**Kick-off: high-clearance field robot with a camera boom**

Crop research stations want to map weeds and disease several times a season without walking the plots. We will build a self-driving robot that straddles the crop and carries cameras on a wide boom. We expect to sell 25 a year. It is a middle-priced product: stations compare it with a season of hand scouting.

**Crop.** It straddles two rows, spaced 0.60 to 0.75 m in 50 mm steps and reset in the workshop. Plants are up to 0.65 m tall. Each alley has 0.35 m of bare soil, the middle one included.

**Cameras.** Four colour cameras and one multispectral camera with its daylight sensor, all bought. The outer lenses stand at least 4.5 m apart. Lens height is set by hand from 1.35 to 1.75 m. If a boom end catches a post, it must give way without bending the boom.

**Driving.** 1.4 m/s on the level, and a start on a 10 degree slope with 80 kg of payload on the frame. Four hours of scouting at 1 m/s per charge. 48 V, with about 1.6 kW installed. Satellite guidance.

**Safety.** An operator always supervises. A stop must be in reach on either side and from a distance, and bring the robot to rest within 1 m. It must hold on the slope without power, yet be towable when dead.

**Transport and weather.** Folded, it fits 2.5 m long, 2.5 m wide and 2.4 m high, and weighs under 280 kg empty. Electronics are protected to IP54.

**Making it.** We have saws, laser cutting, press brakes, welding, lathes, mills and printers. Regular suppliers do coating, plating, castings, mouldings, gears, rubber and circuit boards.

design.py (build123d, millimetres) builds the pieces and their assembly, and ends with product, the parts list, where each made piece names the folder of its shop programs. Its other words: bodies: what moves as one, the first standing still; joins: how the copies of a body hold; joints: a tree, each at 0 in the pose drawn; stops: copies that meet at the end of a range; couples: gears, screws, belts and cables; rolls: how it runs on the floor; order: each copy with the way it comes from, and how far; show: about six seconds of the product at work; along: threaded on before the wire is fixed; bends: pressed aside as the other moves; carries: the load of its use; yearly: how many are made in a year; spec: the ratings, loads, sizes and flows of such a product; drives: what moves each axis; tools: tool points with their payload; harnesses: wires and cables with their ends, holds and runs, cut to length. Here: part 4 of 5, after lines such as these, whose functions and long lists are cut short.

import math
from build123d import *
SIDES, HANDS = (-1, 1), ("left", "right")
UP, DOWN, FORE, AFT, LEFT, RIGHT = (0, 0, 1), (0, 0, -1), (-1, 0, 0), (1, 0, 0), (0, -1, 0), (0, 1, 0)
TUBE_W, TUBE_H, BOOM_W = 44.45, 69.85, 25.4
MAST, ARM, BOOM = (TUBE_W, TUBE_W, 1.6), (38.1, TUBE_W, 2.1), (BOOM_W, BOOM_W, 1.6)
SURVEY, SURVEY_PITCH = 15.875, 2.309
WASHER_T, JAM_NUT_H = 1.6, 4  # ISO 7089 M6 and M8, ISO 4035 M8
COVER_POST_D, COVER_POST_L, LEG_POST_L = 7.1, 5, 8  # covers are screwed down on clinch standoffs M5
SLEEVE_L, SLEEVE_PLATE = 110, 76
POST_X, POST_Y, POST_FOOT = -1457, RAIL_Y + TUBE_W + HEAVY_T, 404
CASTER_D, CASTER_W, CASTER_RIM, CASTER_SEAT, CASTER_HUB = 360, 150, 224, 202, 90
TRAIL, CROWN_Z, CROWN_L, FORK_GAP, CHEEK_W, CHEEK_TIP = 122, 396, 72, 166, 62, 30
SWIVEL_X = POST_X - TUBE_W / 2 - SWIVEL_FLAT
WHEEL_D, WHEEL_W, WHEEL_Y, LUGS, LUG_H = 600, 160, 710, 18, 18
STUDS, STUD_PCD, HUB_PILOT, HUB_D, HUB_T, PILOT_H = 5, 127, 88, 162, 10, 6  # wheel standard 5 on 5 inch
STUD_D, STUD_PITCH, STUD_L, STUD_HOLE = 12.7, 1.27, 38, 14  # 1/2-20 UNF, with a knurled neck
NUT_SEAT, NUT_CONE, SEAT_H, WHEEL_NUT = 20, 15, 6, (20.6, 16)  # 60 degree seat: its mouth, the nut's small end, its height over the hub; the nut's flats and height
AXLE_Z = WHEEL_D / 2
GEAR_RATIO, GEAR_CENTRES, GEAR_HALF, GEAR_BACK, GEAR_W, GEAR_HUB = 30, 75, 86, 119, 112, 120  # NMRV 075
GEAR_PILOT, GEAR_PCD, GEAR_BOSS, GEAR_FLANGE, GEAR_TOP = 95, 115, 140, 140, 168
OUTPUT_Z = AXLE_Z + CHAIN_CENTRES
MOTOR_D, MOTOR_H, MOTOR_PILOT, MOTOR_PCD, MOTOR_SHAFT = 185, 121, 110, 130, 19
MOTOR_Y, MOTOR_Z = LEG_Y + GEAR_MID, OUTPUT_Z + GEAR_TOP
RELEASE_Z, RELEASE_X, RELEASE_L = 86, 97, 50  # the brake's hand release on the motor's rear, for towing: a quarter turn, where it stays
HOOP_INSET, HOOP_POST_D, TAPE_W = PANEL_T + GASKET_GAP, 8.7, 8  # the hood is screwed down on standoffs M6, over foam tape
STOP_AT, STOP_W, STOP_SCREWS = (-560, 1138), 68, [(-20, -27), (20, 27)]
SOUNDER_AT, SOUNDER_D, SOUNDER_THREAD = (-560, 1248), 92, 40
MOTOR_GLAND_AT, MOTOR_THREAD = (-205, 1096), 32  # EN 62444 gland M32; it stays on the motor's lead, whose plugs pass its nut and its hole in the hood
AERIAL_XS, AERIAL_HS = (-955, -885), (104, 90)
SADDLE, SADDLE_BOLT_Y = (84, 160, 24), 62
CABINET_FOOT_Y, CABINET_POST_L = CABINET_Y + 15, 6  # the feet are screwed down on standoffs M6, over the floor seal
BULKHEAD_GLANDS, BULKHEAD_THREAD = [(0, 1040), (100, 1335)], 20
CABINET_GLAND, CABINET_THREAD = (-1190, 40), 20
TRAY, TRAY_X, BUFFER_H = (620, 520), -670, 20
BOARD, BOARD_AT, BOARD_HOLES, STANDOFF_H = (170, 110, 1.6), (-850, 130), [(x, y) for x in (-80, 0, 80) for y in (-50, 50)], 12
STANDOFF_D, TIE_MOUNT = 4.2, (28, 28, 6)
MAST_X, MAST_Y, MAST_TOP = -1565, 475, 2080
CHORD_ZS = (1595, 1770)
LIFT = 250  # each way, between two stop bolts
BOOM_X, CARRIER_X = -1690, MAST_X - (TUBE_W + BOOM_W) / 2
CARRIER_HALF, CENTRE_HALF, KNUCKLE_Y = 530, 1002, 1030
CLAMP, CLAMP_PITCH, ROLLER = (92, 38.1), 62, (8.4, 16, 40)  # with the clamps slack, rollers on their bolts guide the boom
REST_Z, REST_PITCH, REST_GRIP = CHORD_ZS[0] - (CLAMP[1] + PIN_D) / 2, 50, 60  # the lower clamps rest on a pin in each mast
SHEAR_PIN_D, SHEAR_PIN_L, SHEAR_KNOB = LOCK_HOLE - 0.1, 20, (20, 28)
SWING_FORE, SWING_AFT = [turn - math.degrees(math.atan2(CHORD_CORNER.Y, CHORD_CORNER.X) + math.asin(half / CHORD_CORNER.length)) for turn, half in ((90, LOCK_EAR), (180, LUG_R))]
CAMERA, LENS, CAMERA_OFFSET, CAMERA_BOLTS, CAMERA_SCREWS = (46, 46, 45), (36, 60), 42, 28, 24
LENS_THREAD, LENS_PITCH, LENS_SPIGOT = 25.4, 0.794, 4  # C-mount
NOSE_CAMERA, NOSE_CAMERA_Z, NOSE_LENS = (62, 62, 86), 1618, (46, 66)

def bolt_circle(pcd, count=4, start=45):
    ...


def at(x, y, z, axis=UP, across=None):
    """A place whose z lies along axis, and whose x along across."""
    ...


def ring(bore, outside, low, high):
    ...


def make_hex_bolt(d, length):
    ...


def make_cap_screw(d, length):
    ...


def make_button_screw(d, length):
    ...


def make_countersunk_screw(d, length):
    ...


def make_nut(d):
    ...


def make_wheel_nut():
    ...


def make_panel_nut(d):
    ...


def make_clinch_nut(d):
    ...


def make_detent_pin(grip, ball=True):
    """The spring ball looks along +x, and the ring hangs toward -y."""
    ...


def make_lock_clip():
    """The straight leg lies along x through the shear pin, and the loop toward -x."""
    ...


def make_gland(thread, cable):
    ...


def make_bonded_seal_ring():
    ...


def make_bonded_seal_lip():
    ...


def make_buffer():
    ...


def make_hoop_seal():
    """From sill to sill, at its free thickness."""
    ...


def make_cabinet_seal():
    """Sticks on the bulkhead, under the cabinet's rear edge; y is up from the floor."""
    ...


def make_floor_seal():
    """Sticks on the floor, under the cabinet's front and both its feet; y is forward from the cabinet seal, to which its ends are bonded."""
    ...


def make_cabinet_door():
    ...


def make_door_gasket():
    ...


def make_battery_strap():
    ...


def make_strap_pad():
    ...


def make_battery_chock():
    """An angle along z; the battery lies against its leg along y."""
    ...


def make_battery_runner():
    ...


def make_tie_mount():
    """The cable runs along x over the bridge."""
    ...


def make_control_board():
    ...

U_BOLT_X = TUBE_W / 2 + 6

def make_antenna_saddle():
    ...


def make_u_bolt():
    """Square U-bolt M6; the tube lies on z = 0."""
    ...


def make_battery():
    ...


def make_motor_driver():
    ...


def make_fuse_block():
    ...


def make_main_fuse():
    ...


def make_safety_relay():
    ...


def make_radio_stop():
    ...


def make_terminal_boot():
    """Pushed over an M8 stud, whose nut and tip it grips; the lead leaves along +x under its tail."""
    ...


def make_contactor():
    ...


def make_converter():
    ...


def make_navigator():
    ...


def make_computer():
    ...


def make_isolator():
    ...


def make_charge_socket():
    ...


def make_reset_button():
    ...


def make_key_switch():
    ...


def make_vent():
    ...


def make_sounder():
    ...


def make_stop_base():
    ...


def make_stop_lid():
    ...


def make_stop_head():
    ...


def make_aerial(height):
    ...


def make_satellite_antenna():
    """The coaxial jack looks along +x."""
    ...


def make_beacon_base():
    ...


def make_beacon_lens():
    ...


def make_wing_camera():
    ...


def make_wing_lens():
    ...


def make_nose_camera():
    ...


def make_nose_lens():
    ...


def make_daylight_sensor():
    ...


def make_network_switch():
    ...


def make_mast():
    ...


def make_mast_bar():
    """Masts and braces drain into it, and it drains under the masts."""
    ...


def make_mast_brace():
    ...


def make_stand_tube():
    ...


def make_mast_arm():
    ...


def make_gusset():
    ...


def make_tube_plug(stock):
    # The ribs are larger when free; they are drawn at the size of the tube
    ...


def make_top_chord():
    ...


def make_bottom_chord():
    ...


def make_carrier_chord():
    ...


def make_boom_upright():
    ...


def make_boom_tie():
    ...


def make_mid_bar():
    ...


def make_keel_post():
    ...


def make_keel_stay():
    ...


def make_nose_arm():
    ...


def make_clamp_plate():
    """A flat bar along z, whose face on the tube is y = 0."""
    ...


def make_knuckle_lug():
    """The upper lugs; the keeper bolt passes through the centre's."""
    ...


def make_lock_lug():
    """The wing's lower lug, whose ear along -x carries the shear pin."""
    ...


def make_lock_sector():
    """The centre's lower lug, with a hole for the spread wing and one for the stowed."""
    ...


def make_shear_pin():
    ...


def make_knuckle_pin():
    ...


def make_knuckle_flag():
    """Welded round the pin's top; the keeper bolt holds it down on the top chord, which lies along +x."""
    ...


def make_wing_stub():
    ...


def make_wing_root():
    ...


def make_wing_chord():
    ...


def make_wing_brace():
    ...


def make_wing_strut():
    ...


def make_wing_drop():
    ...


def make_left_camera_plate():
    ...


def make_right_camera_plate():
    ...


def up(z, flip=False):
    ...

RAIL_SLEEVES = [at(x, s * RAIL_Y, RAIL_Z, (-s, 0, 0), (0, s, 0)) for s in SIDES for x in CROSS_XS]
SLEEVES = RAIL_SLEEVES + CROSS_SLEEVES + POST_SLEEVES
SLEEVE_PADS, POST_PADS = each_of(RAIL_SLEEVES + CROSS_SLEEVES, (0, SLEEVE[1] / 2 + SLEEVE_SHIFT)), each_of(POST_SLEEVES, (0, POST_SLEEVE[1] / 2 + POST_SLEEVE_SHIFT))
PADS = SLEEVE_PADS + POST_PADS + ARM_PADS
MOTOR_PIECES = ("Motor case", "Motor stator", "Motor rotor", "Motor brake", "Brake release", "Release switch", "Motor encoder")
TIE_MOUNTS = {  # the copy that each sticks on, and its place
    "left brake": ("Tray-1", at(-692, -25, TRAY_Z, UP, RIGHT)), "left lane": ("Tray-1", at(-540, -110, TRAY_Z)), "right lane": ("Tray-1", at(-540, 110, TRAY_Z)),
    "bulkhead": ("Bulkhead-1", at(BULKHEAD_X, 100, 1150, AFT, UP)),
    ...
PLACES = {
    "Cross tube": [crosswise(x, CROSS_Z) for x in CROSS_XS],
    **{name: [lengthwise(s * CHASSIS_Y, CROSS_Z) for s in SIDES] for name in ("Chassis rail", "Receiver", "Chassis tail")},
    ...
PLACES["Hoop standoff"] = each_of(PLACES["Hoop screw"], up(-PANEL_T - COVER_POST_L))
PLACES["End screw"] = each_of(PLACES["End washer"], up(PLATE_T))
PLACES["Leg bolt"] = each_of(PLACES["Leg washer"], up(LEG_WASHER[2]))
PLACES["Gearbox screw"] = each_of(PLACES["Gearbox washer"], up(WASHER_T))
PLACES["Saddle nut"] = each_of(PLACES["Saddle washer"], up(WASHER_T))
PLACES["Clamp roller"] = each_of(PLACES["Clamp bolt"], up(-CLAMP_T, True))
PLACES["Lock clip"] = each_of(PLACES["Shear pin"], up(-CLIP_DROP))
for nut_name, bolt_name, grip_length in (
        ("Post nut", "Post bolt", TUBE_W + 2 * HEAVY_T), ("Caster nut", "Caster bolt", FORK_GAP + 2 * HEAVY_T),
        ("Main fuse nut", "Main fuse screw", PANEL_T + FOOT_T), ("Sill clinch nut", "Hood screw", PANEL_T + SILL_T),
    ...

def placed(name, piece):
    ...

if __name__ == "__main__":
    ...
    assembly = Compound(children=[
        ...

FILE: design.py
        *placed("Door gasket", make_door_gasket()),  # Door gasket
        *placed("Cabinet door", make_cabinet_door()),  # Cabinet door
        *placed("Door screw", make_button_screw(5, 8)),  # Door screw
        *placed("Cabinet standoff", ring(6, HOOP_POST_D, 0, CABINET_POST_L)),  # Cabinet standoff
        *placed("Cabinet screw", make_cap_screw(6, 12)),  # Cabinet screw
        *placed("Floor clinch nut", make_clinch_nut(6)),  # Floor clinch nut
        *placed("Cabinet seal", make_cabinet_seal()),  # Cabinet seal
        *placed("Floor seal", make_floor_seal()),  # Floor seal
        *placed("Hoop seal", make_hoop_seal()),  # Hoop seal
        *placed("Bulkhead gland", make_gland(BULKHEAD_THREAD, 11)),  # Bulkhead gland
        *placed("Cabinet gland", make_gland(CABINET_THREAD, 12)),  # Cabinet gland
        *placed("Battery", make_battery()),  # Battery
        *placed("Battery strap", make_battery_strap()),  # Battery strap
        *placed("Battery chock", make_battery_chock()),  # Battery chock
        *placed("Chock screw", make_cap_screw(6, 16)),  # Chock screw
        *placed("Battery runner", make_battery_runner()),  # Battery runner
        *placed("Strap pad", make_strap_pad()),  # Strap pad
        *placed("Strap screw", make_cap_screw(6, 12)),  # Strap screw
        *placed("Buffer", make_buffer()),  # Buffer
        *placed("Tray nut", make_nut(6)),  # Tray nut
        *placed("Motor driver", make_motor_driver()),  # Motor driver
        *placed("Contactor", make_contactor()),  # Contactor
        *placed("Fuse block", make_fuse_block()),  # Fuse block
        *placed("Converter", make_converter()),  # Converter
        *placed("Navigator", make_navigator()),  # Navigator
        *placed("Safety relay", make_safety_relay()),  # Safety relay
        *placed("Radio stop", make_radio_stop()),  # Radio stop
        *placed("Plus boot", make_terminal_boot()),  # Plus boot
        *placed("Minus boot", make_terminal_boot()),  # Minus boot
        *placed("Main fuse", make_main_fuse()),  # Main fuse
        *placed("Main fuse screw", make_button_screw(5, 16)),  # Main fuse screw
        *placed("Main fuse nut", make_nut(5)),  # Main fuse nut
        *placed("Unit screw", make_cap_screw(5, 10)),  # Unit screw
        *placed("Computer", make_computer()),  # Computer
        *placed("Computer screw", make_cap_screw(5, 10)),  # Computer screw
        *placed("Control board", make_control_board()),  # Control board
        *placed("Standoff", ring(3, STANDOFF_D, 0, STANDOFF_H)),  # Standoff
        *placed("Board screw", make_cap_screw(3, 8)),  # Board screw
        *placed("Isolator", make_isolator()),  # Isolator
        *placed("Isolator nut", make_panel_nut(32)),  # Isolator nut
        *placed("Charge socket", make_charge_socket()),  # Charge socket
        *placed("Reset button", make_reset_button()),  # Reset button
        *placed("Vent", make_vent()),  # Vent
        *placed("Key switch", make_key_switch()),  # Key switch
        *placed("Stop base", make_stop_base()),  # Stop base
        *placed("Stop lid", make_stop_lid()),  # Stop lid
        *placed("Stop head", make_stop_head()),  # Stop head
        *placed("Stop screw", make_cap_screw(4, 10)),  # Stop screw
        *placed("Sounder", make_sounder()),  # Sounder
        *placed("Motor gland", make_gland(MOTOR_THREAD, 14.5)),  # Motor gland
        *placed("Roof gland", make_gland(12, 3)),  # Roof gland
        *placed("Radio aerial", make_aerial(AERIAL_HS[0])),  # Radio aerial
        *placed("Data aerial", make_aerial(AERIAL_HS[1])),  # Data aerial
        *placed("Satellite antenna", make_satellite_antenna()),  # Satellite antenna
        *placed("Bonded seal ring", make_bonded_seal_ring()),  # Bonded seal ring
        *placed("Bonded seal lip", make_bonded_seal_lip()),  # Bonded seal lip
        *placed("Roof antenna bolt", make_hex_bolt(SURVEY, 19.05)),  # Roof antenna bolt
        *placed("Saddle antenna bolt", make_hex_bolt(SURVEY, 31.75)),  # Saddle antenna bolt
        *placed("Antenna saddle", make_antenna_saddle()),  # Antenna saddle
        *placed("U-bolt", make_u_bolt()),  # U-bolt
        *placed("Saddle washer", ring(6.4, 12, 0, WASHER_T)),  # Saddle washer
        *placed("Tie mount", make_tie_mount()),  # Tie mount
        *placed("Beacon base", make_beacon_base()),  # Beacon base
        *placed("Beacon lens", make_beacon_lens()),  # Beacon lens
        *placed("Beacon screw", make_cap_screw(10, 25)),  # Beacon screw
        *placed("Mast bar", make_mast_bar()),  # Mast bar
        *placed("Mast", make_mast()),  # Mast
        *placed("Mast brace", make_mast_brace()),  # Mast brace
        *placed("Stand tube", make_stand_tube()),  # Stand tube
        *placed("Stand pin", make_detent_pin(TUBE_W)),  # Stand pin
        *placed("Gusset", make_gusset()),  # Gusset
        *placed("Mast arm", make_mast_arm()),  # Mast arm
        *placed("Arm bolt", make_cap_screw(10, 60)),  # Arm bolt
        *placed("Tube plug", make_tube_plug(MAST)),  # Tube plug
        *placed("Stop bolt", make_hex_bolt(8, 55)),  # Stop bolt
        *placed("Rest pin", make_detent_pin(REST_GRIP, ball=False)),  # Rest pin
        *placed("Bottom chord", make_bottom_chord()),  # Bottom chord
        *placed("Top chord", make_top_chord()),  # Top chord
        *placed("Carrier chord", make_carrier_chord()),  # Carrier chord
        *placed("Boom upright", make_boom_upright()),  # Boom upright
        *placed("Boom tie", make_boom_tie()),  # Boom tie
        *placed("Mid bar", make_mid_bar()),  # Mid bar
        *placed("Keel post", make_keel_post()),  # Keel post
        *placed("Keel stay", make_keel_stay()),  # Keel stay
        *placed("Nose arm", make_nose_arm()),  # Nose arm
        *placed("Clamp plate", make_clamp_plate()),  # Clamp plate
        *placed("Knuckle lug", make_knuckle_lug()),  # Knuckle lug
        *placed("Lock sector", make_lock_sector()),  # Lock sector
        *placed("Lock lug", make_lock_lug()),  # Lock lug
        *placed("Knuckle pin", make_knuckle_pin()),  # Knuckle pin
        *placed("Knuckle flag", make_knuckle_flag()),  # Knuckle flag
        *placed("Keeper bolt", make_cap_screw(6, 45)),  # Keeper bolt
        *placed("Shear pin", make_shear_pin()),  # Shear pin
        *placed("Lock clip", make_lock_clip()),  # Lock clip
        *placed("Wing stub", make_wing_stub()),  # Wing stub
        *placed("Wing root", make_wing_root()),  # Wing root
        *placed("Wing chord", make_wing_chord()),  # Wing chord
        *placed("Wing brace", make_wing_brace()),  # Wing brace
        *placed("Wing strut", make_wing_strut()),  # Wing strut
        *placed("Wing drop", make_wing_drop()),  # Wing drop
        *placed("Left camera plate", make_left_camera_plate()),  # Left camera plate
        *placed("Right camera plate", make_right_camera_plate()),  # Right camera plate
        *placed("Camera bolt", make_cap_screw(6, 40)),  # Camera bolt
        *placed("Wing camera", make_wing_camera()),  # Wing camera
        *placed("Wing lens", make_wing_lens()),  # Wing lens
        *placed("Camera screw", make_countersunk_screw(4, 12)),  # Camera screw

        *placed("Nose camera", make_nose_camera()),  # Nose camera
        *placed("Nose lens", make_nose_lens()),  # Nose lens
        *placed("Nose screw", make_cap_screw(4, 10)),  # Nose screw
        *placed("Daylight sensor", make_daylight_sensor()),  # Daylight sensor
        *placed("Network switch", make_network_switch()),  # Network switch
        *placed("Switch screw", make_cap_screw(5, 40)),  # Switch screw
        *placed("Switch nut", make_nut(5)),  # Switch nut
        *placed("Hoop standoff", ring(6, HOOP_POST_D, 0, COVER_POST_L)),  # Hoop standoff
        *placed("End screw", make_hex_bolt(8, 20)),  # End screw
        *placed("Gearbox screw", make_cap_screw(8, 25)),  # Gearbox screw
        *placed("Saddle nut", make_nut(6)),  # Saddle nut
        *placed("Clamp bolt", make_hex_bolt(8, 110)),  # Clamp bolt
        *placed("Clamp roller", ring(*ROLLER[:2], 0, ROLLER[2])),  # Clamp roller
        *placed("Post nut", make_nut(10)),  # Post nut
        *placed("Caster nut", make_nut(20)),  # Caster nut
        *placed("Wheel nut", make_wheel_nut()),  # Wheel nut
        *placed("Sill clinch nut", make_clinch_nut(6)),  # Sill clinch nut
        *placed("Tray clinch nut", make_clinch_nut(5)),  # Tray clinch nut
        *placed("Computer clinch nut", make_clinch_nut(5)),  # Computer clinch nut
        *placed("Charge socket nut", make_panel_nut(32)),  # Charge socket nut
        *placed("Reset nut", make_panel_nut(22)),  # Reset nut
        *placed("Vent nut", make_panel_nut(40)),  # Vent nut
        *placed("Key switch nut", make_panel_nut(22)),  # Key switch nut
        *placed("Sounder nut", make_panel_nut(SOUNDER_THREAD)),  # Sounder nut
        *placed("Motor gland nut", make_panel_nut(MOTOR_THREAD)),  # Motor gland nut
        *placed("Roof gland nut", make_panel_nut(12)),  # Roof gland nut
        *placed("Bulkhead gland nut", make_panel_nut(BULKHEAD_THREAD)),  # Bulkhead gland nut
        *placed("Radio aerial nut", make_panel_nut(16)),  # Radio aerial nut
        *placed("Data aerial nut", make_panel_nut(16)),  # Data aerial nut
        *placed("Cabinet gland nut", make_panel_nut(CABINET_THREAD)),  # Cabinet gland nut
        *placed("Arm nut", make_nut(10)),  # Arm nut
        *placed("Stop nut", make_nut(8)),  # Stop nut
        *placed("Clamp nut", make_nut(8)),  # Clamp nut
        *placed("Keeper nut", make_nut(6)),  # Keeper nut
        *placed("Camera nut", make_nut(6)),  # Camera nut
        *placed("Sensor nut", make_nut(8)),  # Sensor nut
    ])


# The product

TUBE_ALLOY, SHEET_ALLOY, FRAME_GREY = "aluminium 6061-T6", "aluminium 5052-H32", "#d3d6da paint"


def made(material, finish, *names):
    return {name: {"folder": name.lower().replace(" ", "_"), "material": material, "finish": finish} for name in names}


def standard(size, *names):
    return {name: {"bought": size} for name in names}


def bought(what, material, finish, grams, *threads, **more):
    return {"bought": what, "material": material, "finish": finish, "grams": grams, **({"threads": list(threads)} if threads else {}), **more}


def thread(male, d, pitch, place, length):
    """A thread that starts at a place and runs along its z."""
    return {"male": male, "d": d, "pitch": pitch, "from": list(place.position), "to": list((place * up(length)).position)}


def stud(d, pitch, start, end):
    return thread(True, d, pitch, up(start), end - start)


def camera_threads(size):
    return [thread(False, LENS_THREAD, LENS_PITCH, Location(), LENS_SPIGOT + 2), *[thread(False, 4, 0.7, at(size[0] / 2, s * CAMERA_SCREWS / 2, size[2] / 2, FORE), 9) for s in SIDES]]


def panel_nuts(d, pitch, *names):
    return {name: bought(f"hex lock nut M{d}x{pitch}", "PA6", "black plastic", d / 6, thread(False, d, pitch, Location(), 4)) for name in names}


MOTOR = "brushless motor 48 V 750 W 3000 rpm, IP65, with 4 N m spring brake 24 V, latching hand release with monitoring switch, and 1024 line encoder"
GEARBOX = "worm gearbox NMRV 075, 30:1, hollow shaft 28"
STOP_BOX = "emergency stop station 68 x 68, 40 mm head, 2 NC, rear entry"
DRIVE_WHEEL = "tractor wheel 6-14 R-1, 600 x 160, mounted on a steel rim 14 x 5, 5 on 127"
CASTER_WHEEL = "pneumatic wheel 14x6.00-8, ribbed, on a two-part rim, 200 kg"
BEACON_UNIT = "LED beacon 24 V 8 W, amber, base tapped M10"
AXLE_BEARING_NAME = "ball bearing 6007-2RS C3, 35 x 62 x 14"
BONDED_SEAL_NAME = "bonded seal M16, 16.7 x 24 x 1.5, nitrile, 400 bar"
TAPER_BEARING = "taper roller bearing 32006, 30 x 55 x 17"

PIECES = {
    **made(TUBE_ALLOY, FRAME_GREY, "Cross tube", "Chassis rail", "Receiver", "Chassis tail", "Floor rib", "Left sill", "Right sill", "Battery runner", "Side rail",
           "Top tube", "Sleeve", "Sleeve plate", "Jack pad", "Back plate"),
    **made(SHEET_ALLOY, FRAME_GREY, "Floor", "Bulkhead", "Rear wall", "Front hoop", "Rear hoop", "Battery strap", "Leg", "Leg end", "Leg web", "Leg cover"),
    **made(SHEET_ALLOY, "aluminium", "Hood", "Visor", "Hatch", "Rear cover", "Tray", "Nose plate", "Hub cap"),
    **made(SHEET_ALLOY, "#e9ebe7 paint", "Cabinet", "Cabinet front", "Cabinet door"),
    **made(TUBE_ALLOY, "aluminium", "Rail block", "Arm shoe", "Battery chock", "Axle housing", "Gearbox spacer", "Bottom chord", "Top chord", "Carrier chord", "Boom upright", "Boom tie", "Mid bar",
           "Keel post", "Keel stay", "Nose arm", "Clamp plate", "Knuckle lug", "Lock lug", "Lock sector", "Knuckle pin", "Knuckle flag", "Wing stub", "Wing root", "Wing chord", "Wing brace",
           "Wing strut", "Wing drop", "Left camera plate", "Right camera plate"),
    **made("mild steel S235", "black paint", "Mast bar", "Mast", "Mast brace", "Stand tube", "Gusset", "Mast arm"),
    **made("structural steel S355", FRAME_GREY, "Post", "Post plate", "Post sleeve", "Post pad", "Swivel housing", "Stem", "Fork crown", "Fork cheek"),
    **made("structural steel S355", "zinc steel", "Axle", "Hub flange", "Wheel spacer", "Hub spacer", "Bearing spacer", "Sprocket spacer", "End washer", "Sleeve shoe", "Leg plate"),
    **made("steel C45", "zinc steel", "Output shaft"),
    **made("foam", "black rubber", "Leg gasket", "Hatch gasket", "Rear gasket", "Door gasket", "Cabinet seal", "Floor seal", "Strap pad"),
    **made("ASA", "black plastic", "Antenna saddle"),
    **made("acetal (POM)", "black plastic", "Shear pin", "Chain guide"),
    **made("FR4", "green plastic", "Control board"),
    **standard("ISO4017 M8x20", "End screw", "Motor bolt"),
    **standard("ISO4017 M8x25", "Jack screw"),
    **standard("ISO4017 M8x60", "Tension screw"),
    **standard("ISO4017 M10x70", "Post bolt"),
    **standard("ISO4017 M12x65", "Leg bolt"),
    **standard("ISO4017 M8x55", "Stop bolt"),
    **standard("ISO4017 M8x110", "Clamp bolt"),
    **standard("ISO4762 M8x20", "Housing screw"),
    **standard("ISO4762 M8x25", "Gearbox screw"),
    **standard("ISO4762 M10x60", "Arm bolt"),
    **standard("ISO4762 M10x25", "Beacon screw"),
    **standard("ISO4762 M6x40", "Camera bolt"),
    **standard("ISO4762 M6x45", "Keeper bolt"),
    **standard("ISO4762 M6x16", "Chock screw"),
    **standard("ISO4762 M6x12", "Cabinet screw", "Strap screw"),
    **standard("ISO4762 M5x10", "Unit screw", "Computer screw"),
    **standard("ISO4762 M5x40", "Switch screw"),
    **standard("ISO4762 M4x10", "Stop screw", "Nose screw"),
    **standard("ISO4762 M3x8", "Board screw"),
    **standard("ISO7380 M5x10", "Leg cover screw"),
    **standard("ISO7380 M5x16", "Main fuse screw"),
    **standard("ISO7380 M5x8", "Hatch screw", "Rear screw", "Door screw"),
    **standard("ISO7380 M6x12", "Hood screw", "Hoop screw"),
    **standard("ISO10642 M4x12", "Camera screw"),
    **standard("TAPPING 4.8x19", "Guide screw"),
    **standard("ISO7040 M5", "Switch nut", "Main fuse nut"),
    **standard("ISO7040 M6", "Tray nut", "Saddle nut", "Camera nut", "Keeper nut"),
    **standard("ISO7040 M8", "Stop nut", "Clamp nut", "Sensor nut"),
    **standard("ISO7040 M10", "Post nut", "Arm nut"),
    **standard("ISO7040 M16", "Stem nut"),
    **standard("ISO7040 M20", "Caster nut"),
    **standard("ISO4035 M8", "Jam nut", "Tension nut"),
    **standard("ISO7089 M6", "Saddle washer"),
    **standard("ISO7089 M8", "Gearbox washer"),
    **standard("CLINCH M5", "Tray clinch nut", "Computer clinch nut"),
    **standard("CLINCH M6", "Floor clinch nut", "Sill clinch nut"),
    **standard("STANDOFF M3x12", "Standoff"),
    **standard("STANDOFF M5x5", "Hatch standoff", "Rear standoff", "Door standoff"),
    **standard("STANDOFF M6x5", "Hoop standoff"),
    **standard("STANDOFF M6x6", "Cabinet standoff"),
    **standard("STANDOFF M5x8", "Leg standoff"),
    **standard("BEARING 6204", "Caster bearing outer", "Caster bearing inner"),
    **panel_nuts(12, 1.5, "Roof gland nut"),
    **panel_nuts(16, 1, "Radio aerial nut", "Data aerial nut"),
    **panel_nuts(BULKHEAD_THREAD, 1.5, "Bulkhead gland nut", "Cabinet gland nut"),
    **panel_nuts(22, 1, "Reset nut", "Key switch nut"),
    **panel_nuts(32, 1.5, "Isolator nut", "Charge socket nut", "Motor gland nut"),
    **panel_nuts(40, 1.5, "Vent nut", "Sounder nut"),
    "Track pin": bought("detent pin 10 x 51 with coated ring", "stainless steel 304", "blackened steel", 55),
    "Rest pin": bought("detent pin 10 x 60 with coated ring", "stainless steel 304", "blackened steel", 61),
    "Lock clip": bought("R-clip 1.6 mm, for 6 to 8 mm pin, DIN11024, stainless A2", "spring steel", "stainless steel", 1.3, flexible=True),
    "Stand pin": bought("detent pin 10 x 45 with ring", "stainless steel 304", "stainless steel", 52),
    "Clamp roller": bought("nylon spacer 8.4 x 16 x 40", "PA6", "black plastic", 7),
    "Wheel stud": bought("drive-in wheel stud 1/2-20 UNF x 1 1/2, knurled neck", "steel", "zinc steel", 50, stud(STUD_D, STUD_PITCH, -HUB_T, -STUD_L)),
    "Wheel nut": bought("wheel nut 1/2-20 UNF, 60 degree cone", "steel", "zinc steel", 26, thread(False, STUD_D, STUD_PITCH, Location(), WHEEL_NUT[1])),
    "Caster bolt": bought("hexagon bolt ISO 4014 M20 x 210, 8.8", "steel", "zinc steel", 590, stud(20, 2.5, -150, -210)),
    "Roof antenna bolt": bought("hexagon bolt 5/8-11 UNC x 3/4", "stainless steel 304", "stainless steel", 62, stud(SURVEY, SURVEY_PITCH, 0, -19.05)),
    "Saddle antenna bolt": bought("hexagon bolt 5/8-11 UNC x 1 1/4", "stainless steel 304", "stainless steel", 78, stud(SURVEY, SURVEY_PITCH, 0, -31.75)),
    "Bonded seal ring": bought(BONDED_SEAL_NAME, "zinc steel", "zinc steel", 1.86),
    "Bonded seal lip": bought(BONDED_SEAL_NAME, "rubber", "black rubber", 0.14),
    "Stem washer": bought("heavy washer DIN 7349, 17 x 40 x 6", "steel", "zinc steel", 48),
    "Leg washer": bought("heavy washer DIN 7349, 13 x 30 x 6", "steel", "zinc steel", 27),
    "Swivel cap": bought("ribbed plug for round tube 60, wall 2 to 3", "polyethylene", "light grey plastic", 17),
    "U-bolt": bought("square U-bolt M6, 50 x 106", "stainless steel 304", "stainless steel", 58, *[thread(True, 6, 1, at(s * U_BOLT_X, 0, TUBE_H + SADDLE[2] + 12, DOWN), 30) for s in SIDES]),
    "Tube plug": bought("ribbed plug for square tube 1 3/4 inch", "polyethylene", "black plastic", 11),
    "Rail plug": bought("ribbed plug for rectangular tube 2 3/4 x 1 3/4 inch", "polyethylene", "black plastic", 16),
    "Swivel cup": bought(TAPER_BEARING, "bearing steel 100Cr6", "ground steel", 56),
    "Swivel cone": bought(TAPER_BEARING, "bearing steel 100Cr6", "ground steel", 114),
    "Swivel seal": bought("rotary shaft seal 38 x 55 x 7, type A, nbr", "rubber", "black rubber", 18),
    "Caster rim": bought(CASTER_WHEEL, "mild steel S235", "#d5dcea paint", 1900),
    "Caster tyre": bought(CASTER_WHEEL, "rubber", "black rubber", 2100),
    "Drive rim": bought(DRIVE_WHEEL, "mild steel S235", "#ece8c0 paint", 5200),
    "Drive tyre": bought(DRIVE_WHEEL, "rubber", "black rubber", 6500),
    "Axle bearing outer": bought(AXLE_BEARING_NAME, "bearing steel 100Cr6", "steel", 105),
    "Axle bearing inner": bought(AXLE_BEARING_NAME, "bearing steel 100Cr6", "steel", 50),
    "Axle seal": bought("rotary shaft seal 42 x 62 x 7, type A, nbr", "rubber", "black rubber", 24),
    **dict.fromkeys(("Axle key", "Pinion key"), bought("parallel key DIN6885 B 10 x 8 x 28", "steel C45", "bright steel", 18)),
    "Output key": bought("parallel key DIN6885 A 8 x 7 x 63", "steel C45", "bright steel", 27),
    "Motor key": bought("parallel key DIN6885 A 6 x 6 x 28", "steel C45", "bright steel", 8),
    "Axle sprocket": bought("sprocket 10B-1, 28 teeth, with taper bush 2012, bore 35, keyway 10", "steel C45", "steel", 1950),
    "Drive sprocket": bought("sprocket 10B-1, 14 teeth, bore 32, keyway 10", "steel C45", "steel", 420),
    "Chain": bought("roller chain 10B-1, simplex, 94 pitches", "steel", "grey steel", 1420),
    "Gearbox case": bought(GEARBOX, "aluminium A380", "#c4c6c4 paint", 5200, *[thread(False, 8, 1.25, at(x, s * GEAR_W / 2, z, (0, -s, 0)), 14) for x, z in bolt_circle(GEAR_PCD, 8) for s in SIDES]),
    "Worm wheel": bought(GEARBOX, "phosphor bronze", "bronze", 2400),
    "Worm": bought(GEARBOX, "case-hardening steel 16MnCr5", "ground steel", 1400),
    "Motor case": bought(MOTOR, "aluminium A380", "black paint", 1500, *[thread(False, 8, 1.25, Pos(p), 15) for p in bolt_circle(MOTOR_PCD)]),
    "Motor stator": bought(MOTOR, "electrical steel M270-35A", "copper", 2000),
    "Motor rotor": bought(MOTOR, "steel", "steel", 1400),
    "Motor brake": bought(MOTOR, "steel", "zinc steel", 900),
    "Brake release": bought(MOTOR, "steel", "black paint", 90),
    "Release switch": bought(MOTOR, "PBT-GF30", "black plastic", 3),
    "Motor encoder": bought(MOTOR, "PBT-GF30", "black plastic", 40),
    "Hoop seal": bought("self-adhesive EPDM foam tape 8 x 5, 1650 long", "foam", "black rubber", 9),
    "Tie mount": bought("self-adhesive cable tie mount 28 x 28", "PA6", "black plastic", 2),
    "Buffer": bought("rubber buffer mount 25 x 20 M6, two studs", "steel", "black rubber", 28, stud(6, 1, 0, -12), stud(6, 1, BUFFER_H, BUFFER_H + 12)),
    "Battery": bought("LiFePO4 battery 48 V 100 Ah with 100 A BMS and thermistors, IP65", "ABS", "dark grey plastic", 37000),
    "Motor driver": bought("brushless motor driver 48 V, 20 A, 40 A peak, CAN, with precharge and safe torque off", "aluminium", "black paint", 900),
    "Contactor": bought("sealed DC contactor 100 A with mirror contact, coil 24 V 3 W", "PBT-GF30", "black plastic", 200),
    "Fuse block": bought("fuse block 58 V 150 A with minus bar and fuses 40 A, 40 A and 10 A", "PBT-GF30", "dark grey plastic", 400),
    "Main fuse": bought("fuse holder 58 V 150 A with minus bar, main fuse 80 A and charge fuse 20 A", "PBT-GF30", "dark grey plastic", 300),
    "Safety relay": bought("safety relay 24 V 2 W, PL e: two channels with cross-fault test, monitored reset, feedback loop, force-guided contacts 6 A", "PA6", "#f4c400 plastic", 230),
    "Radio stop": bought("safety radio remote control receiver 24 V 3 W, PL d, CAN: two stop contacts, opened by the stop button of its hand transmitter or by loss of the link", "PA6", "#f4c400 plastic", 280),
    "Plus boot": bought("insulating boot for a stud terminal M8, 35 mm2, red", "rubber", "#c0281e plastic", 9),
    "Minus boot": bought("insulating boot for a stud terminal M8, 35 mm2, black", "rubber", "black rubber", 9),
    "Converter": bought("DC-DC converter 48 V to 24 V, 240 W", "aluminium", "aluminium", 500),
    "Navigator": bought("navigation unit 24 V 8 W: two-antenna RTK receiver, inertial unit and modem", "aluminium", "blue paint", 450),
    "Computer": bought("fanless vision computer 24 V 40 W", "aluminium", "dark grey paint", 2200),
    "Network switch": bought("PoE network switch 24 V 30 W, 6 ports M12, IP67", "aluminium", "black paint", 520),
    "Isolator": bought("battery isolator switch 48 V 200 A", "PA6-GF30", "red plastic", 220, stud(32, 1.5, 0, 12)),
    "Charge socket": bought("charge socket 58 V 25 A with cap and a contact that the plug opens, IP67", "PA6", "black plastic", 50, stud(32, 1.5, 0, -14)),
    "Reset button": bought("panel push button 22 mm, momentary, 1 NO, 5 A", "PA6", "black plastic", 30, stud(22, 1, 0, -14)),
    "Key switch": bought("key switch 22 mm, 1 NO, 5 A", "zinc", "blackened steel", 45, stud(22, 1, 0, -14)),
    "Vent": bought("membrane vent plug M40, IP66", "PA6", "grey plastic", 25, stud(40, 1.5, 0, -10)),
    "Stop base": bought(STOP_BOX, "ABS", "black plastic", 71, *[thread(False, 4, 0.7, Pos(p), 10) for p in STOP_SCREWS]),
    "Stop lid": bought(STOP_BOX, "ABS", "#f4b400 plastic", 40),
    "Stop head": bought(STOP_BOX, "PA6", "#d8401e plastic", 28),
    "Sounder": bought("panel sounder 24 V 2 W, 92 mm, IP66", "ASA", "black plastic", 110, stud(SOUNDER_THREAD, 1.5, 0, -14)),
    "Motor gland": bought("nylon cable gland M32 x 1.5 with a five-cable seal, IP68", "PA6", "black plastic", 32, stud(MOTOR_THREAD, 1.5, 0, -10)),
    "Bulkhead gland": bought("nylon cable gland M20 x 1.5 with a multi-cable seal, IP68", "PA6", "black plastic", 12, stud(BULKHEAD_THREAD, 1.5, 0, -10)),
    "Cabinet gland": bought("nylon cable gland M20 x 1.5 with a two-cable seal, IP68", "PA6", "black plastic", 12, stud(CABINET_THREAD, 1.5, 0, -10)),
    "Roof gland": bought("nylon cable gland M12 x 1.5 for coax of 3 mm, IP68", "PA6", "light grey plastic", 5, stud(12, 1.5, 0, -10)),
    "Radio aerial": bought("stub aerial 900 MHz, through-hole mount", "ASA", "black plastic", 90, stud(16, 1, 0, -16)),
    "Data aerial": bought("stub aerial LTE, through-hole mount", "ASA", "black plastic", 80, stud(16, 1, 0, -16)),
    "Satellite antenna": bought("multi-band GNSS antenna, 146 mm, 5/8-11 mount", "ASA", "white plastic", 380, thread(False, SURVEY, SURVEY_PITCH, Location(), 24)),
    "Beacon base": bought(BEACON_UNIT, "PA6-GF30", "black plastic", 190, thread(False, 10, 1.5, Location(), 26)),
    "Beacon lens": bought(BEACON_UNIT, "PC", "#ff7a00 plastic", 90),
    "Wing camera": bought("PoE camera 3 W, C-mount, IP67", "aluminium", "white paint", 130, *camera_threads(CAMERA)),
    "Wing lens": bought("sealed C-mount lens 8 mm, IP67", "aluminium", "black paint", 90, stud(LENS_THREAD, LENS_PITCH, 0, LENS_SPIGOT)),
    "Nose camera": bought("multispectral PoE camera 6 W, C-mount, IP67", "aluminium", "#6fb41e paint", 380, *camera_threads(NOSE_CAMERA)),
    "Nose lens": bought("sealed C-mount lens 12 mm, IP67", "aluminium", "black paint", 150, stud(LENS_THREAD, LENS_PITCH, 0, LENS_SPIGOT)),
    "Daylight sensor": bought("daylight sensor on a stalk, 5 V, M8 stud", "aluminium", "grey paint", 70, stud(8, 1.25, 0, -16)),
}


def every(*names):
    return [f"{name}-{k + 1}" for name in names for k in range(len(PLACES[name]))]


def of_side(k, *names):
    """The copies on the left (0) or the right (1)."""
    return [copy for name in names for n in [len(PLACES[name]) // 2] for copy in every(name)[k * n:(k + 1) * n]]


def place_of(copy):
    name, _, number = copy.rpartition("-")
    return PLACES[name][int(number) - 1]


def joined(how, host, *copies):
    return [[copy, host, how] for copy in copies]


def put(copies, way=None, travel=60):
    """One step of the order."""
    return [{"put": [copies] if isinstance(copies, str) else copies, **({"from": list(way), "travel": travel} if way else {})}]


def by_path(copies, *moves):
    """One step whose way out is several straight moves."""
    return [{"put": copies, "path": [list(move) for move in moves]}]


def one_by_one(copies, way, travel=60):
    return [step for copy in copies for step in put(copy, way, travel)]


def fit(copies, travel=30, sign=1):
    """Steps that bring each copy in along its own axis."""
    ways = {}
    for copy in copies:
        ways.setdefault(tuple(round(sign * v, 4) + 0.0 for v in place_of(copy).z_axis.direction), []).append(copy)
    return [step for way, some in ways.items() for step in put(some, way, travel)]


def group(name, way, travel, *stages):
    """What is built aside, and then put in as one."""
    return [{"group": name, "steps": sum(stages, [])}, *put("@" + name, way, travel)]


BOOM_PIECES = ("Bottom chord", "Top chord", "Carrier chord", "Boom upright", "Boom tie", "Mid bar", "Keel post", "Keel stay", "Nose arm", "Nose plate", "Clamp plate", "Clamp bolt", "Clamp nut",
               "Clamp roller", "Lock sector", "Knuckle pin", "Knuckle flag", "Keeper bolt", "Keeper nut", "Nose camera", "Nose lens", "Nose screw",
               "Daylight sensor", "Sensor nut", "Network switch", "Switch screw", "Switch nut")
WING_PIECES = ("Lock lug", "Wing stub", "Wing root", "Wing chord", "Wing brace", "Wing strut", "Wing drop", "Camera bolt", "Camera nut", "Wing camera", "Wing lens", "Camera screw")
# Track and wheelbase are reset in the workshop, on stands and with the cable ties cut; the pinned sleeves count as part of the frame
# From two holes wider the beacon takes its spare seat; at the widest track the posts change sides and stand inside the rails; at the last wheelbase hole they slide 25 forward.
# The heads of the stop buttons, the reset button, the key and the isolator's knob move within their bought units and have no joints
BODIES = {"frame": ["Cross tube-1"], "boom": every(*BOOM_PIECES) + every("Knuckle lug")[::2]}
RESTS_OUT, CLIPS_OUT, LOCKS_UP = [{f"{hand} {pin}": travel for hand in HANDS} for pin, travel in (("rest", 75), ("clip", 40), ("lock", 17))]
JOINTS = [{"name": "boom height", "type": "slide", "on": "frame", "moves": "boom", "at": [MAST_X, 0, CHORD_ZS[0]], "axis": UP, "range": [-LIFT, LIFT], "after": RESTS_OUT,
           "holds_by": ["Clamp plate-1", "Mast-1"]}]
STOPS = [{"joint": "boom height", "at": s * LIFT, "between": [f"Clamp plate-{n}", f"Stop bolt-{n}"]} for n, s in enumerate(SIDES, 1)]
COUPLES, DRIVES = [], []

# All welds are TIG in aluminium and MIG in steel. Floor, sills, walls and hoops are stitched, and their seams closed with sealant, which is not drawn
# Screws in tapped holes go in with medium thread locker; no join names it
JOINS = (joined("weld", "Floor-1", *every("Cross tube", "Floor rib", "Chassis rail", "Chassis tail", "Receiver", "Left sill", "Right sill", "Battery runner", "Bulkhead", "Rear wall"))
         + joined("weld", "Cross tube-1", *every("Receiver", "Chassis rail")) + joined("weld", "Cross tube-2", *every("Chassis rail", "Chassis tail"))
         + joined("weld", "Floor rib-1", *every("Chassis rail")) + joined("weld", "Floor rib-2", *every("Chassis tail")) + joined("weld", "Floor rib-3", *every("Chassis tail"))
         + joined("weld", "Bulkhead-1", "Front hoop-1") + joined("weld", "Rear wall-1", "Rear hoop-1") + joined("weld", "Hood-1", "Visor-1") + joined("weld", "Cabinet-1", "Cabinet front-1")
         + joined("weld", "Mast bar-1", *every("Mast", "Mast brace", "Stand tube", "Gusset", "Mast arm")) + joined("weld", "Stand tube-1", *every("Gusset"))
         + joined("weld", "Bottom chord-1", *every("Boom upright")[:4], *every("Boom tie")[:3], *every("Nose arm", "Lock sector"))
         + joined("weld", "Top chord-1", *every("Boom upright")[:4], *every("Boom tie")[3:], *every("Knuckle lug")[::2])
         + joined("weld", "Carrier chord-1", *every("Boom upright")[4:], *every("Boom tie")[:3]) + joined("weld", "Carrier chord-2", *every("Boom upright")[4:], *every("Boom tie")[3:])
         + joined("weld", "Keel post-1", "Boom tie-2", "Keel stay-1") + joined("weld", "Nose plate-1", *every("Nose arm", "Keel stay"))
         + joined("press", "Floor-1", *every("Floor clinch nut", "Computer clinch nut", "Cabinet standoff")) + joined("press", "Tray-1", *every("Tray clinch nut", "Standoff"))
         + joined("press", "Front hoop-1", *every("Hoop standoff")[:4]) + joined("press", "Rear hoop-1", *every("Hoop standoff")[4:]) + joined("press", "Rear wall-1", *every("Rear standoff"))
         + joined("press", "Hood-1", *every("Hatch standoff")) + joined("press", "Cabinet front-1", *every("Door standoff"))
         + joined("press", "Mast bar-1", "Tube plug-3", "Tube plug-4")
         + joined("glue", "Front hoop-1", "Hoop seal-1") + joined("glue", "Rear hoop-1", "Hoop seal-2") + joined("glue", "Bulkhead-1", "Cabinet seal-1") + joined("glue", "Floor seal-1", "Floor-1", "Cabinet seal-1")
         + joined("glue", "Battery strap-1", *every("Strap pad")[:2]) + joined("glue", "Battery strap-2", *every("Strap pad")[2:]))
JOINS += [[mount, host, "glue"] for mount, (host, _) in zip(every("Tie mount"), TIE_MOUNTS.values())]
JOINS += [[pad, sleeve, "weld"] for pad, sleeve in zip(every("Jack pad", "Post pad"), every("Sleeve", "Receiver", "Post sleeve"))]
JOINS += [[pin, every("Sleeve", "Post sleeve")[k // 2], "snap"] for k, pin in enumerate(every("Track pin"))] + joined("snap", "Stand tube-1", "Stand pin-1")
for n in range(1, len(RAIL_SLEEVES) + 1):
    JOINS += joined("weld", f"Sleeve plate-{n}", f"Sleeve-{n}", f"Sleeve-{n + len(RAIL_SLEEVES)}")

for k, (s, hand) in enumerate(zip(SIDES, HANDS)):
    n = k + 1
    ends = [[washer, screw] for washer, screw in zip(of_side(k, "End washer"), of_side(k, "End screw"))]
    clip_out = {f"{hand} clip": CLIPS_OUT[f"{hand} clip"]}
    wing_lugs, stubs = [f"Lock lug-{n}", f"Knuckle lug-{2 * n}"], of_side(k, "Wing stub")
    BODIES |= {
        f"{hand} wheel": of_side(k, "Axle", "Hub flange", "Hub cap", "Wheel stud", "Wheel nut", "Drive rim", "Drive tyre", "Axle bearing inner", "Bearing spacer", "Sprocket spacer", "Axle key", "Axle sprocket") + ends[0],
        f"{hand} output": of_side(k, "Output shaft", "Worm wheel", "Output key", "Pinion key", "Drive sprocket") + ends[1] + ends[2],
        f"{hand} rotor": of_side(k, "Motor rotor", "Motor key", "Worm"),
        f"{hand} fork": of_side(k, "Stem", "Fork crown", "Fork cheek", "Swivel cone", "Stem washer", "Stem nut", "Caster bolt", "Caster nut", "Wheel spacer", "Hub spacer", "Caster bearing inner"),
        f"{hand} caster": of_side(k, "Caster rim", "Caster tyre", "Caster bearing outer"),
        f"{hand} wing": of_side(k, *WING_PIECES) + every(f"{hand.title()} camera plate") + wing_lugs[1:],
        f"{hand} lock": [f"Shear pin-{n}"], f"{hand} clip": [f"Lock clip-{n}"], f"{hand} rest": [f"Rest pin-{n}"], f"{hand} release": [f"Brake release-{n}"]}
    JOINTS += [
        {"name": f"{hand} wheel", "type": "hinge", "on": "frame", "moves": f"{hand} wheel", "at": [0, s * WHEEL_Y, AXLE_Z], "axis": RIGHT},
        {"name": f"{hand} output", "type": "hinge", "on": "frame", "moves": f"{hand} output", "at": [0, s * MOTOR_Y, OUTPUT_Z], "axis": RIGHT},
        {"name": f"{hand} rotor", "type": "hinge", "on": "frame", "moves": f"{hand} rotor", "at": [GEAR_CENTRES, s * MOTOR_Y, MOTOR_Z], "axis": UP},
        {"name": f"{hand} swivel", "type": "hinge", "on": "frame", "moves": f"{hand} fork", "at": [SWIVEL_X, s * POST_Y, CROWN_Z], "axis": UP},
        {"name": f"{hand} caster", "type": "hinge", "on": f"{hand} fork", "moves": f"{hand} caster", "at": [SWIVEL_X + TRAIL, s * POST_Y, CASTER_D / 2], "axis": RIGHT},
        {"name": f"{hand} fold", "type": "hinge", "on": "boom", "moves": f"{hand} wing", "at": [BOOM_X, s * KNUCKLE_Y, CHORD_ZS[0]], "axis": [0, 0, -s],
         "range": [-SWING_FORE, SWING_AFT], "after": {**clip_out, f"{hand} lock": LOCKS_UP[f"{hand} lock"]}, "holds_by": [f"Shear pin-{n}", f"Lock sector-{n}"]},
        {"name": f"{hand} lock", "type": "slide", "on": f"{hand} wing", "moves": f"{hand} lock", "at": list(place_of(f"Shear pin-{n}").position), "axis": UP, "range": [0, SHEAR_PIN_L + 2],
         "comes_out": True, "after": clip_out, "holds_by": "hand"},  # let go, it drops into the next hole
        {"name": f"{hand} clip", "type": "slide", "on": f"{hand} lock", "moves": f"{hand} clip", "at": list(place_of(f"Lock clip-{n}").position), "axis": FORE, "range": [0, *clip_out.values()],
         "comes_out": True, "holds_by": [f"Lock clip-{n}", f"Shear pin-{n}"]},
        {"name": f"{hand} rest", "type": "slide", "on": "frame", "moves": f"{hand} rest", "at": list(place_of(f"Rest pin-{n}").position), "axis": AFT, "range": [0, RESTS_OUT[f"{hand} rest"]], "comes_out": True},
        {"name": f"{hand} release", "type": "hinge", "on": "frame", "moves": f"{hand} release", "at": [GEAR_CENTRES + RELEASE_X, s * MOTOR_Y, MOTOR_Z + RELEASE_Z], "axis": [s, 0, 0],
         "range": [0, 90], "holds_by": [f"Brake release-{n}", f"Motor case-{n}"]}]
    STOPS += [{"joint": f"{hand} fold", "at": angle, "between": [f"Lock lug-{n}", "Bottom chord-1"]} for angle in (-SWING_FORE, SWING_AFT)]
    STOPS += [{"joint": f"{hand} lock", "at": 0, "between": [f"Shear pin-{n}", f"Lock lug-{n}"]}]
    COUPLES += [
        {"follows": f"{hand} output", "drive": f"{hand} wheel", "between": [f"Drive sprocket-{n}", f"Axle sprocket-{n}"], "belt": f"Chain-{n}"},
        {"follows": f"{hand} rotor", "drive": f"{hand} output", "ratio": GEAR_RATIO, "between": [f"Worm-{n}", f"Worm wheel-{n}"], "unit": True}]
    # 2.4 N m x 30 x 2 x 0.77 at the wheel; the driver's limit of 33 A sets the peak, 1.5 times what starting up 10 degrees takes at full load; 3000 rpm give 1.57 m/s
    DRIVES += [{"joint": f"{hand} wheel", "by": [f"Motor stator-{n}", f"Motor rotor-{n}"], "rated": 110, "peak": 200, "speed": 300, "brake": True}]
    JOINS += (joined("weld", f"Post-{n}", f"Post plate-{n}", f"Swivel housing-{n}", f"Post sleeve-{n}") + joined("press", f"Side rail-{n}", f"Rail plug-{n}")
              + joined("glue", f"Swivel housing-{n}", *of_side(k, "Swivel cup", "Swivel seal")) + joined("press", f"Swivel housing-{n}", f"Swivel cap-{n}")
              + joined("weld", f"Fork crown-{n}", *of_side(k, "Stem", "Fork cheek")) + joined("press", f"Caster rim-{n}", *of_side(k, "Caster bearing outer"))
              + joined("weld", f"Leg-{n}", *of_side(k, "Leg end", "Leg web")) + joined("press", f"Leg-{n}", *of_side(k, "Leg standoff"))
              + joined("press", f"Axle housing-{n}", *of_side(k, "Axle bearing outer", "Axle seal"))
              + joined("weld", f"Axle-{n}", f"Hub flange-{n}") + joined("press", f"Axle-{n}", *of_side(k, "Axle bearing inner"))
              + joined("press", f"Hub flange-{n}", *of_side(k, "Wheel stud")) + joined("glue", f"Hub flange-{n}", f"Hub cap-{n}") + joined("press", f"Output shaft-{n}", f"Drive sprocket-{n}")
              + joined("press", f"{hand.title()} sill-1", *every("Sill clinch nut")[k::2])
              + joined("weld", f"Mast-{n}", f"Mast brace-{n}") + joined("press", f"Mast-{n}", f"Tube plug-{n}")
              + joined("weld", f"Mid bar-{n}", *every("Boom upright")[2 * k:2 * n]) + joined("weld", f"Knuckle pin-{n}", f"Knuckle flag-{n}")
              + joined("weld", f"Wing root-{n}", *of_side(k, "Wing stub", "Wing chord", "Wing brace"))
              + joined("weld", f"Wing chord-{n}", *of_side(k, "Wing strut", "Wing drop")) + joined("weld", f"Wing brace-{n}", *of_side(k, "Wing strut", "Wing drop"))
              + [[lug, stub, "weld"] for lug, stub in zip(wing_lugs, stubs)])


def chassis_steps():
    return (put("Cross tube-1") + put(every("Chassis rail"), AFT) + put("Cross tube-2", AFT) + put(every("Receiver"), FORE) + put(every("Jack pad")[len(SLEEVE_PADS):], DOWN) + put(every("Chassis tail"), AFT)
            + put(every("Floor rib"), UP) + put("Floor-1", UP) + put(every("Left sill", "Right sill", "Battery runner"), UP) + put(every("Bulkhead", "Rear wall"), UP)
            + put(every("Front hoop", "Rear hoop"), UP) + fit(every("Floor clinch nut", "Computer clinch nut", "Sill clinch nut"), 10) + fit(every("Rear standoff", "Hoop standoff", "Cabinet standoff"), 8, -1))


def jack_steps(numbers, screw="Jack screw", nut="Jam nut"):
    """The jam nut is run up its screw first."""
    return [step for m in numbers for step in group(f"{screw.lower()} {m}", tuple(place_of(f"{screw}-{m}").z_axis.direction), 40, put(f"{screw}-{m}"), fit([f"{nut}-{m}"], 45, -1))]


def pinned(*sleeves):
    """Each shoe slides in along its tube before the screws reach it."""
    numbers = [m for n in sleeves for m in (2 * n - 1, 2 * n)]
    return fit([f"Track pin-{m}" for m in numbers], 70) + fit([f"Sleeve shoe-{n}" for n in sleeves], SLEEVE_L + 5) + jack_steps(numbers)


def frame_steps(k):
    out, inward, n, hand = (0, SIDES[k], 0), (0, -SIDES[k], 0), k + 1, HANDS[k]
    order = []
    for m in (2 * k + 1, 2 * k + 2):
        order += group(f"crossed sleeves {m}", out, 300, put(f"Sleeve plate-{m}"), put(f"Sleeve-{m}", DOWN), put(f"Sleeve-{m + 4}", UP), fit([f"Jack pad-{m}", f"Jack pad-{m + 4}"])) + pinned(m + 4)
    return (order + put(f"Side rail-{n}", FORE, 1300) + pinned(2 * k + 1, 2 * k + 2) + fit([f"Rail plug-{n}"])
            + group(f"{hand} post", out, 60, put(f"Post-{n}"), put(f"Post plate-{n}", inward), put(f"Swivel housing-{n}", FORE), put(f"Post sleeve-{n}", UP), put(f"Post pad-{n}", UP))
            + fit(of_side(k, "Post bolt"), 80) + put(f"Back plate-{n}", inward) + fit(of_side(k, "Post nut")))


def bearing_steps(k, outer, inner, between=()):
    """Two bearings from opposite ends, with what lies between them."""
    first, second = [put(list(rings), tuple(place_of(rings[0]).z_axis.direction)) for rings in zip(of_side(k, outer), of_side(k, inner))]
    return first + fit(of_side(k, *between), 120) + second


def caster_steps(k):
    n, hand, cheeks = k + 1, HANDS[k], of_side(k, "Fork cheek")
    return (bearing_steps(k, "Swivel cup", "Swivel cone") + put(f"Swivel seal-{n}", DOWN)
            + group(f"{hand} fork", DOWN, 130, put(f"Fork crown-{n}"), put(f"Stem-{n}", UP), put(cheeks[0], LEFT), put(cheeks[1], RIGHT))
            + one_by_one(of_side(k, "Stem washer", "Stem nut", "Swivel cap"), UP, 40)
            + group(f"{hand} caster", DOWN, 230, put(of_side(k, "Caster rim", "Caster tyre")), bearing_steps(k, "Caster bearing outer", "Caster bearing inner", ["Hub spacer"]), fit(of_side(k, "Wheel spacer")))
            + fit([f"Caster bolt-{n}"], 220) + fit([f"Caster nut-{n}"], 40))


def leg_steps(k):
    out, inward, n, hand = (0, SIDES[k], 0), (0, -SIDES[k], 0), k + 1, HANDS[k]
    axle = group(f"{hand} axle", out, 170, put(f"Axle-{n}"), put(f"Hub flange-{n}", out), fit(of_side(k, "Wheel stud"), 45), put(f"Hub cap-{n}", out))
    output = group(f"{hand} output shaft", inward, 190, put(f"Output shaft-{n}"), put(of_side(k, "Output key", "Pinion key"), UP, 10), put(f"Drive sprocket-{n}", inward))
    motor = group(f"{hand} motor", UP, 60, put(of_side(k, *MOTOR_PIECES)), fit([f"Motor key-{n}"], 10))
    leg = group(f"{hand} leg", AFT, 260,
                put(f"Leg-{n}"), put(f"Leg web-{n}", inward), put(f"Leg end-{2 * n - 1}", DOWN), put(f"Leg end-{2 * n}", UP), fit(of_side(k, "Leg standoff"), 12, -1),
                by_path(of_side(k, "Chain guide"), (0, 0, 200), (0, -60 * SIDES[k], 0)), fit(of_side(k, "Guide screw")),
                put(f"Axle housing-{n}", out), fit(of_side(k, "Housing screw")), bearing_steps(k, "Axle bearing outer", "Axle bearing inner", ["Bearing spacer"]), put(f"Axle seal-{n}", out),
                axle, put(f"Sprocket spacer-{n}", inward), put(f"Axle key-{n}", UP, 12), put(f"Axle sprocket-{n}", inward),
                put(f"Gearbox spacer-{n}", out), put(of_side(k, "Gearbox case", "Worm wheel", "Worm"), out), fit(of_side(k, "Gearbox washer")), fit(of_side(k, "Gearbox screw")),
                output, fit(of_side(k, "End washer")), fit(of_side(k, "End screw")),
                put(f"Leg plate-{n}", inward, 80), [{"put": [f"Chain-{n}"], "in_place": "opened"}], motor,
                [{"put": [bolt], "path": [[0, 0, -25], [0, math.copysign(40, place_of(bolt).position.Y - SIDES[k] * MOTOR_Y), 0]]} for bolt in of_side(k, "Motor bolt")])
    return (one_by_one(of_side(k, "Rail block"), AFT, 200) + jack_steps((2 * n - 1, 2 * n), "Tension screw", "Tension nut")
            + leg + fit(of_side(k, "Leg washer")) + fit(of_side(k, "Leg bolt"), 85)
            + one_by_one(of_side(k, "Leg gasket", "Leg cover"), inward) + fit(of_side(k, "Leg cover screw"))
            + put(of_side(k, "Drive rim", "Drive tyre"), out, 120) + fit(of_side(k, "Wheel nut"), 40))


def panel_steps(*names):
    """Panel parts go in from outside, and their nuts from behind."""
    return fit(every(*[name for name, _ in names]), 45) + fit(every(*[nut for _, nut in names]), 40)


def mount_steps(*hosts):
    return fit([mount for mount, (host, _) in zip(every("Tie mount"), TIE_MOUNTS.values()) if host in hosts])


def body_steps():
    tray = group("tray", UP, 560, put("Tray-1"), fit(every("Tray clinch nut"), 10), put(every("Standoff"), DOWN, 20),
                 put(every("Motor driver", "Contactor", "Fuse block", "Converter", "Navigator", "Safety relay", "Radio stop", "Control board"), UP), fit(every("Unit screw", "Board screw")), mount_steps("Tray-1"))
    cabinet = group("cabinet", UP, 560, put("Cabinet-1"), put("Cabinet front-1", FORE), fit(every("Door standoff"), 10, -1),
                    panel_steps(("Key switch", "Key switch nut"), ("Cabinet gland", "Cabinet gland nut")))
    cabinet[-1:] = by_path(["@cabinet"], (-26, 0, 0), (0, 0, 560))  # past the front hoop
    hood = group("hood", UP, 560, put("Hood-1"), put("Visor-1", FORE), fit(every("Hatch standoff"), 10, -1),
                 *[put(of_side(k, "Stop base", "Stop lid", "Stop head"), (0, s, 0)) for k, s in enumerate(SIDES)], fit(every("Stop screw")),
                 panel_steps(*[(name, name + " nut") for name in ("Sounder", "Motor gland", "Roof gland", "Radio aerial", "Data aerial")]),
                 put("Satellite antenna-1", UP), fit(every("Bonded seal ring", "Bonded seal lip")), fit(every("Roof antenna bolt")), mount_steps("Hood-1", "Visor-1"))
    straps = [step for k, strap in enumerate(every("Battery strap")) for step in group(f"strap {k + 1}", UP, 240, put(strap), fit(every("Strap pad")[2 * k:2 * k + 2]))]
    saddle = group("saddle", UP, 60, put("Antenna saddle-1"), fit(every("Saddle antenna bolt"), 45), put("Satellite antenna-2", UP))
    return (put(every("Hoop seal"), UP, 560) + fit(every("Cabinet seal", "Floor seal")) + panel_steps(("Bulkhead gland", "Bulkhead gland nut")) + mount_steps("Bulkhead-1")
            + put("Battery chock-1", UP) + fit(every("Chock screw")[:2]) + put("Battery-1", AFT, 340) + by_path(["Battery chock-2"], (0, 0, 32), (80, 0, 0))
            + by_path(every("Chock screw")[2:], (0, 0, 60), (80, 0, 0))
            + straps + fit(every("Strap screw")) + mount_steps("Battery strap-1", "Floor-1", "Top tube-1", *every("Leg"))
            + by_path(every("Main fuse"), (-80, 0, 0), (0, 0, 200)) + fit(every("Main fuse screw")) + fit(every("Main fuse nut"))
            + by_path(every("Isolator"), (-80, 0, 0), (0, 0, 200)) + fit(every("Isolator nut"), 40) + panel_steps(("Charge socket", "Charge socket nut"))
            + fit(every("Buffer")) + tray + fit(every("Tray nut")) + fit(every("Plus boot", "Minus boot"))
            + put("Computer-1", UP) + by_path(every("Computer screw"), (0, 0, 100), (-20, 0, 0), (0, 0, 500))
            + cabinet + fit(every("Cabinet screw"))
            + hood + [step for screw in every("Hood screw", "Hoop screw") for step in fit([screw], 15)]
            + saddle + put(every("U-bolt"), DOWN, 120) + fit(every("Saddle washer"), 14) + fit(every("Saddle nut"), 14)
            + put(every("Beacon base", "Beacon lens"), UP) + fit(every("Beacon screw"), 100))


def mast_steps():
    return (group("masts", FORE, 180, put("Mast bar-1"), put(every("Mast"), UP), put(every("Mast brace"), FORE), put("Stand tube-1", DOWN), put(every("Gusset"), FORE), put(every("Mast arm"), AFT))
            + fit(every("Arm bolt"), 70) + fit(every("Arm nut")) + fit(every("Arm shoe"), SLEEVE_L + 5) + jack_steps(range(2 * len(SLEEVES) + 1, 2 * len(PADS) + 1))
            + fit(every("Tube plug")) + fit(every("Stand pin"), 60))


def wing_steps(k):
    out, inward, n, hand = (0, SIDES[k], 0), (0, -SIDES[k], 0), k + 1, HANDS[k]
    order = (group(f"{hand} wing", out, 80, put(f"Wing root-{n}"), put(of_side(k, "Wing stub"), inward), put(f"Wing chord-{n}", out), put(of_side(k, "Wing strut", "Wing drop"), DOWN),
                   put(f"Wing brace-{n}", FORE), put(f"Lock lug-{n}", DOWN), put(f"Knuckle lug-{2 * n}", UP))
             + group(f"{hand} knuckle pin", UP, 270, put(f"Knuckle pin-{n}"), put(f"Knuckle flag-{n}", UP))
             + fit(of_side(k, "Keeper bolt", "Shear pin"), 50) + put(f"Lock clip-{n}", FORE, 40) + fit(of_side(k, "Keeper nut")))
    for m, bracket in enumerate(every(f"{hand.title()} camera plate"), 2 * k + 1):
        order += group(f"camera {m}", FORE, 60, put(f"Wing camera-{m}"), put(f"Wing lens-{m}", DOWN), put(bracket, AFT), fit([f"Camera screw-{2 * m - 1}", f"Camera screw-{2 * m}"]))
    return order + fit(of_side(k, "Camera bolt"), 50) + fit(of_side(k, "Camera nut"))


def boom_steps():
    uprights, ties = every("Boom upright"), every("Boom tie")
    centre = group("boom centre", FORE, 60, put("Bottom chord-1"), put(uprights[:4], UP), put("Top chord-1", UP), put(every("Mid bar"), FORE), put(ties, AFT),
                   put("Keel post-1", DOWN), put(every("Carrier chord"), AFT), put(uprights[4:], AFT), put(every("Nose arm", "Keel stay"), FORE), put("Nose plate-1", FORE),
                   put(every("Lock sector"), DOWN), put(every("Knuckle lug")[::2], UP))
    plates, bolts, rollers = every("Clamp plate"), every("Clamp bolt"), every("Clamp roller")
    clamps = [step for k in range(4) for step in group(f"clamp {k + 1}", AFT, 100, put(plates[k]), fit(bolts[2 * k:2 * k + 2], 115), fit(rollers[2 * k:2 * k + 2], 100))]
    return (centre + clamps + put(plates[4:], FORE, 32) + fit(every("Clamp nut"), 20) + fit(every("Stop bolt", "Rest pin"), 80) + fit(every("Stop nut"))
            + wing_steps(0) + wing_steps(1) + put("Nose camera-1", FORE) + put("Nose lens-1", DOWN) + fit(every("Nose screw"), 15)
            + fit(every("Daylight sensor")) + fit(every("Sensor nut"), 16)
            + by_path(every("Network switch"), (0, 0, 10), (150, 0, 0)) + fit(every("Switch screw"), 65) + fit(every("Switch nut"), 12))


def closing_steps():
    door = group("door", FORE, 130, put("Cabinet door-1"), panel_steps(("Reset button", "Reset nut"), ("Vent", "Vent nut")))
    return fit(every("Door gasket", "Hatch gasket", "Rear gasket"), 20) + door + fit(every("Hatch", "Rear cover")) + fit(every("Door screw", "Hatch screw", "Rear screw"), 15)


ORDER = (chassis_steps() + frame_steps(0) + frame_steps(1) + put("Top tube-1", LEFT, 1600) + pinned(9, 10) + caster_steps(0) + caster_steps(1)
         + leg_steps(0) + leg_steps(1) + body_steps() + mast_steps() + boom_steps() + closing_steps())
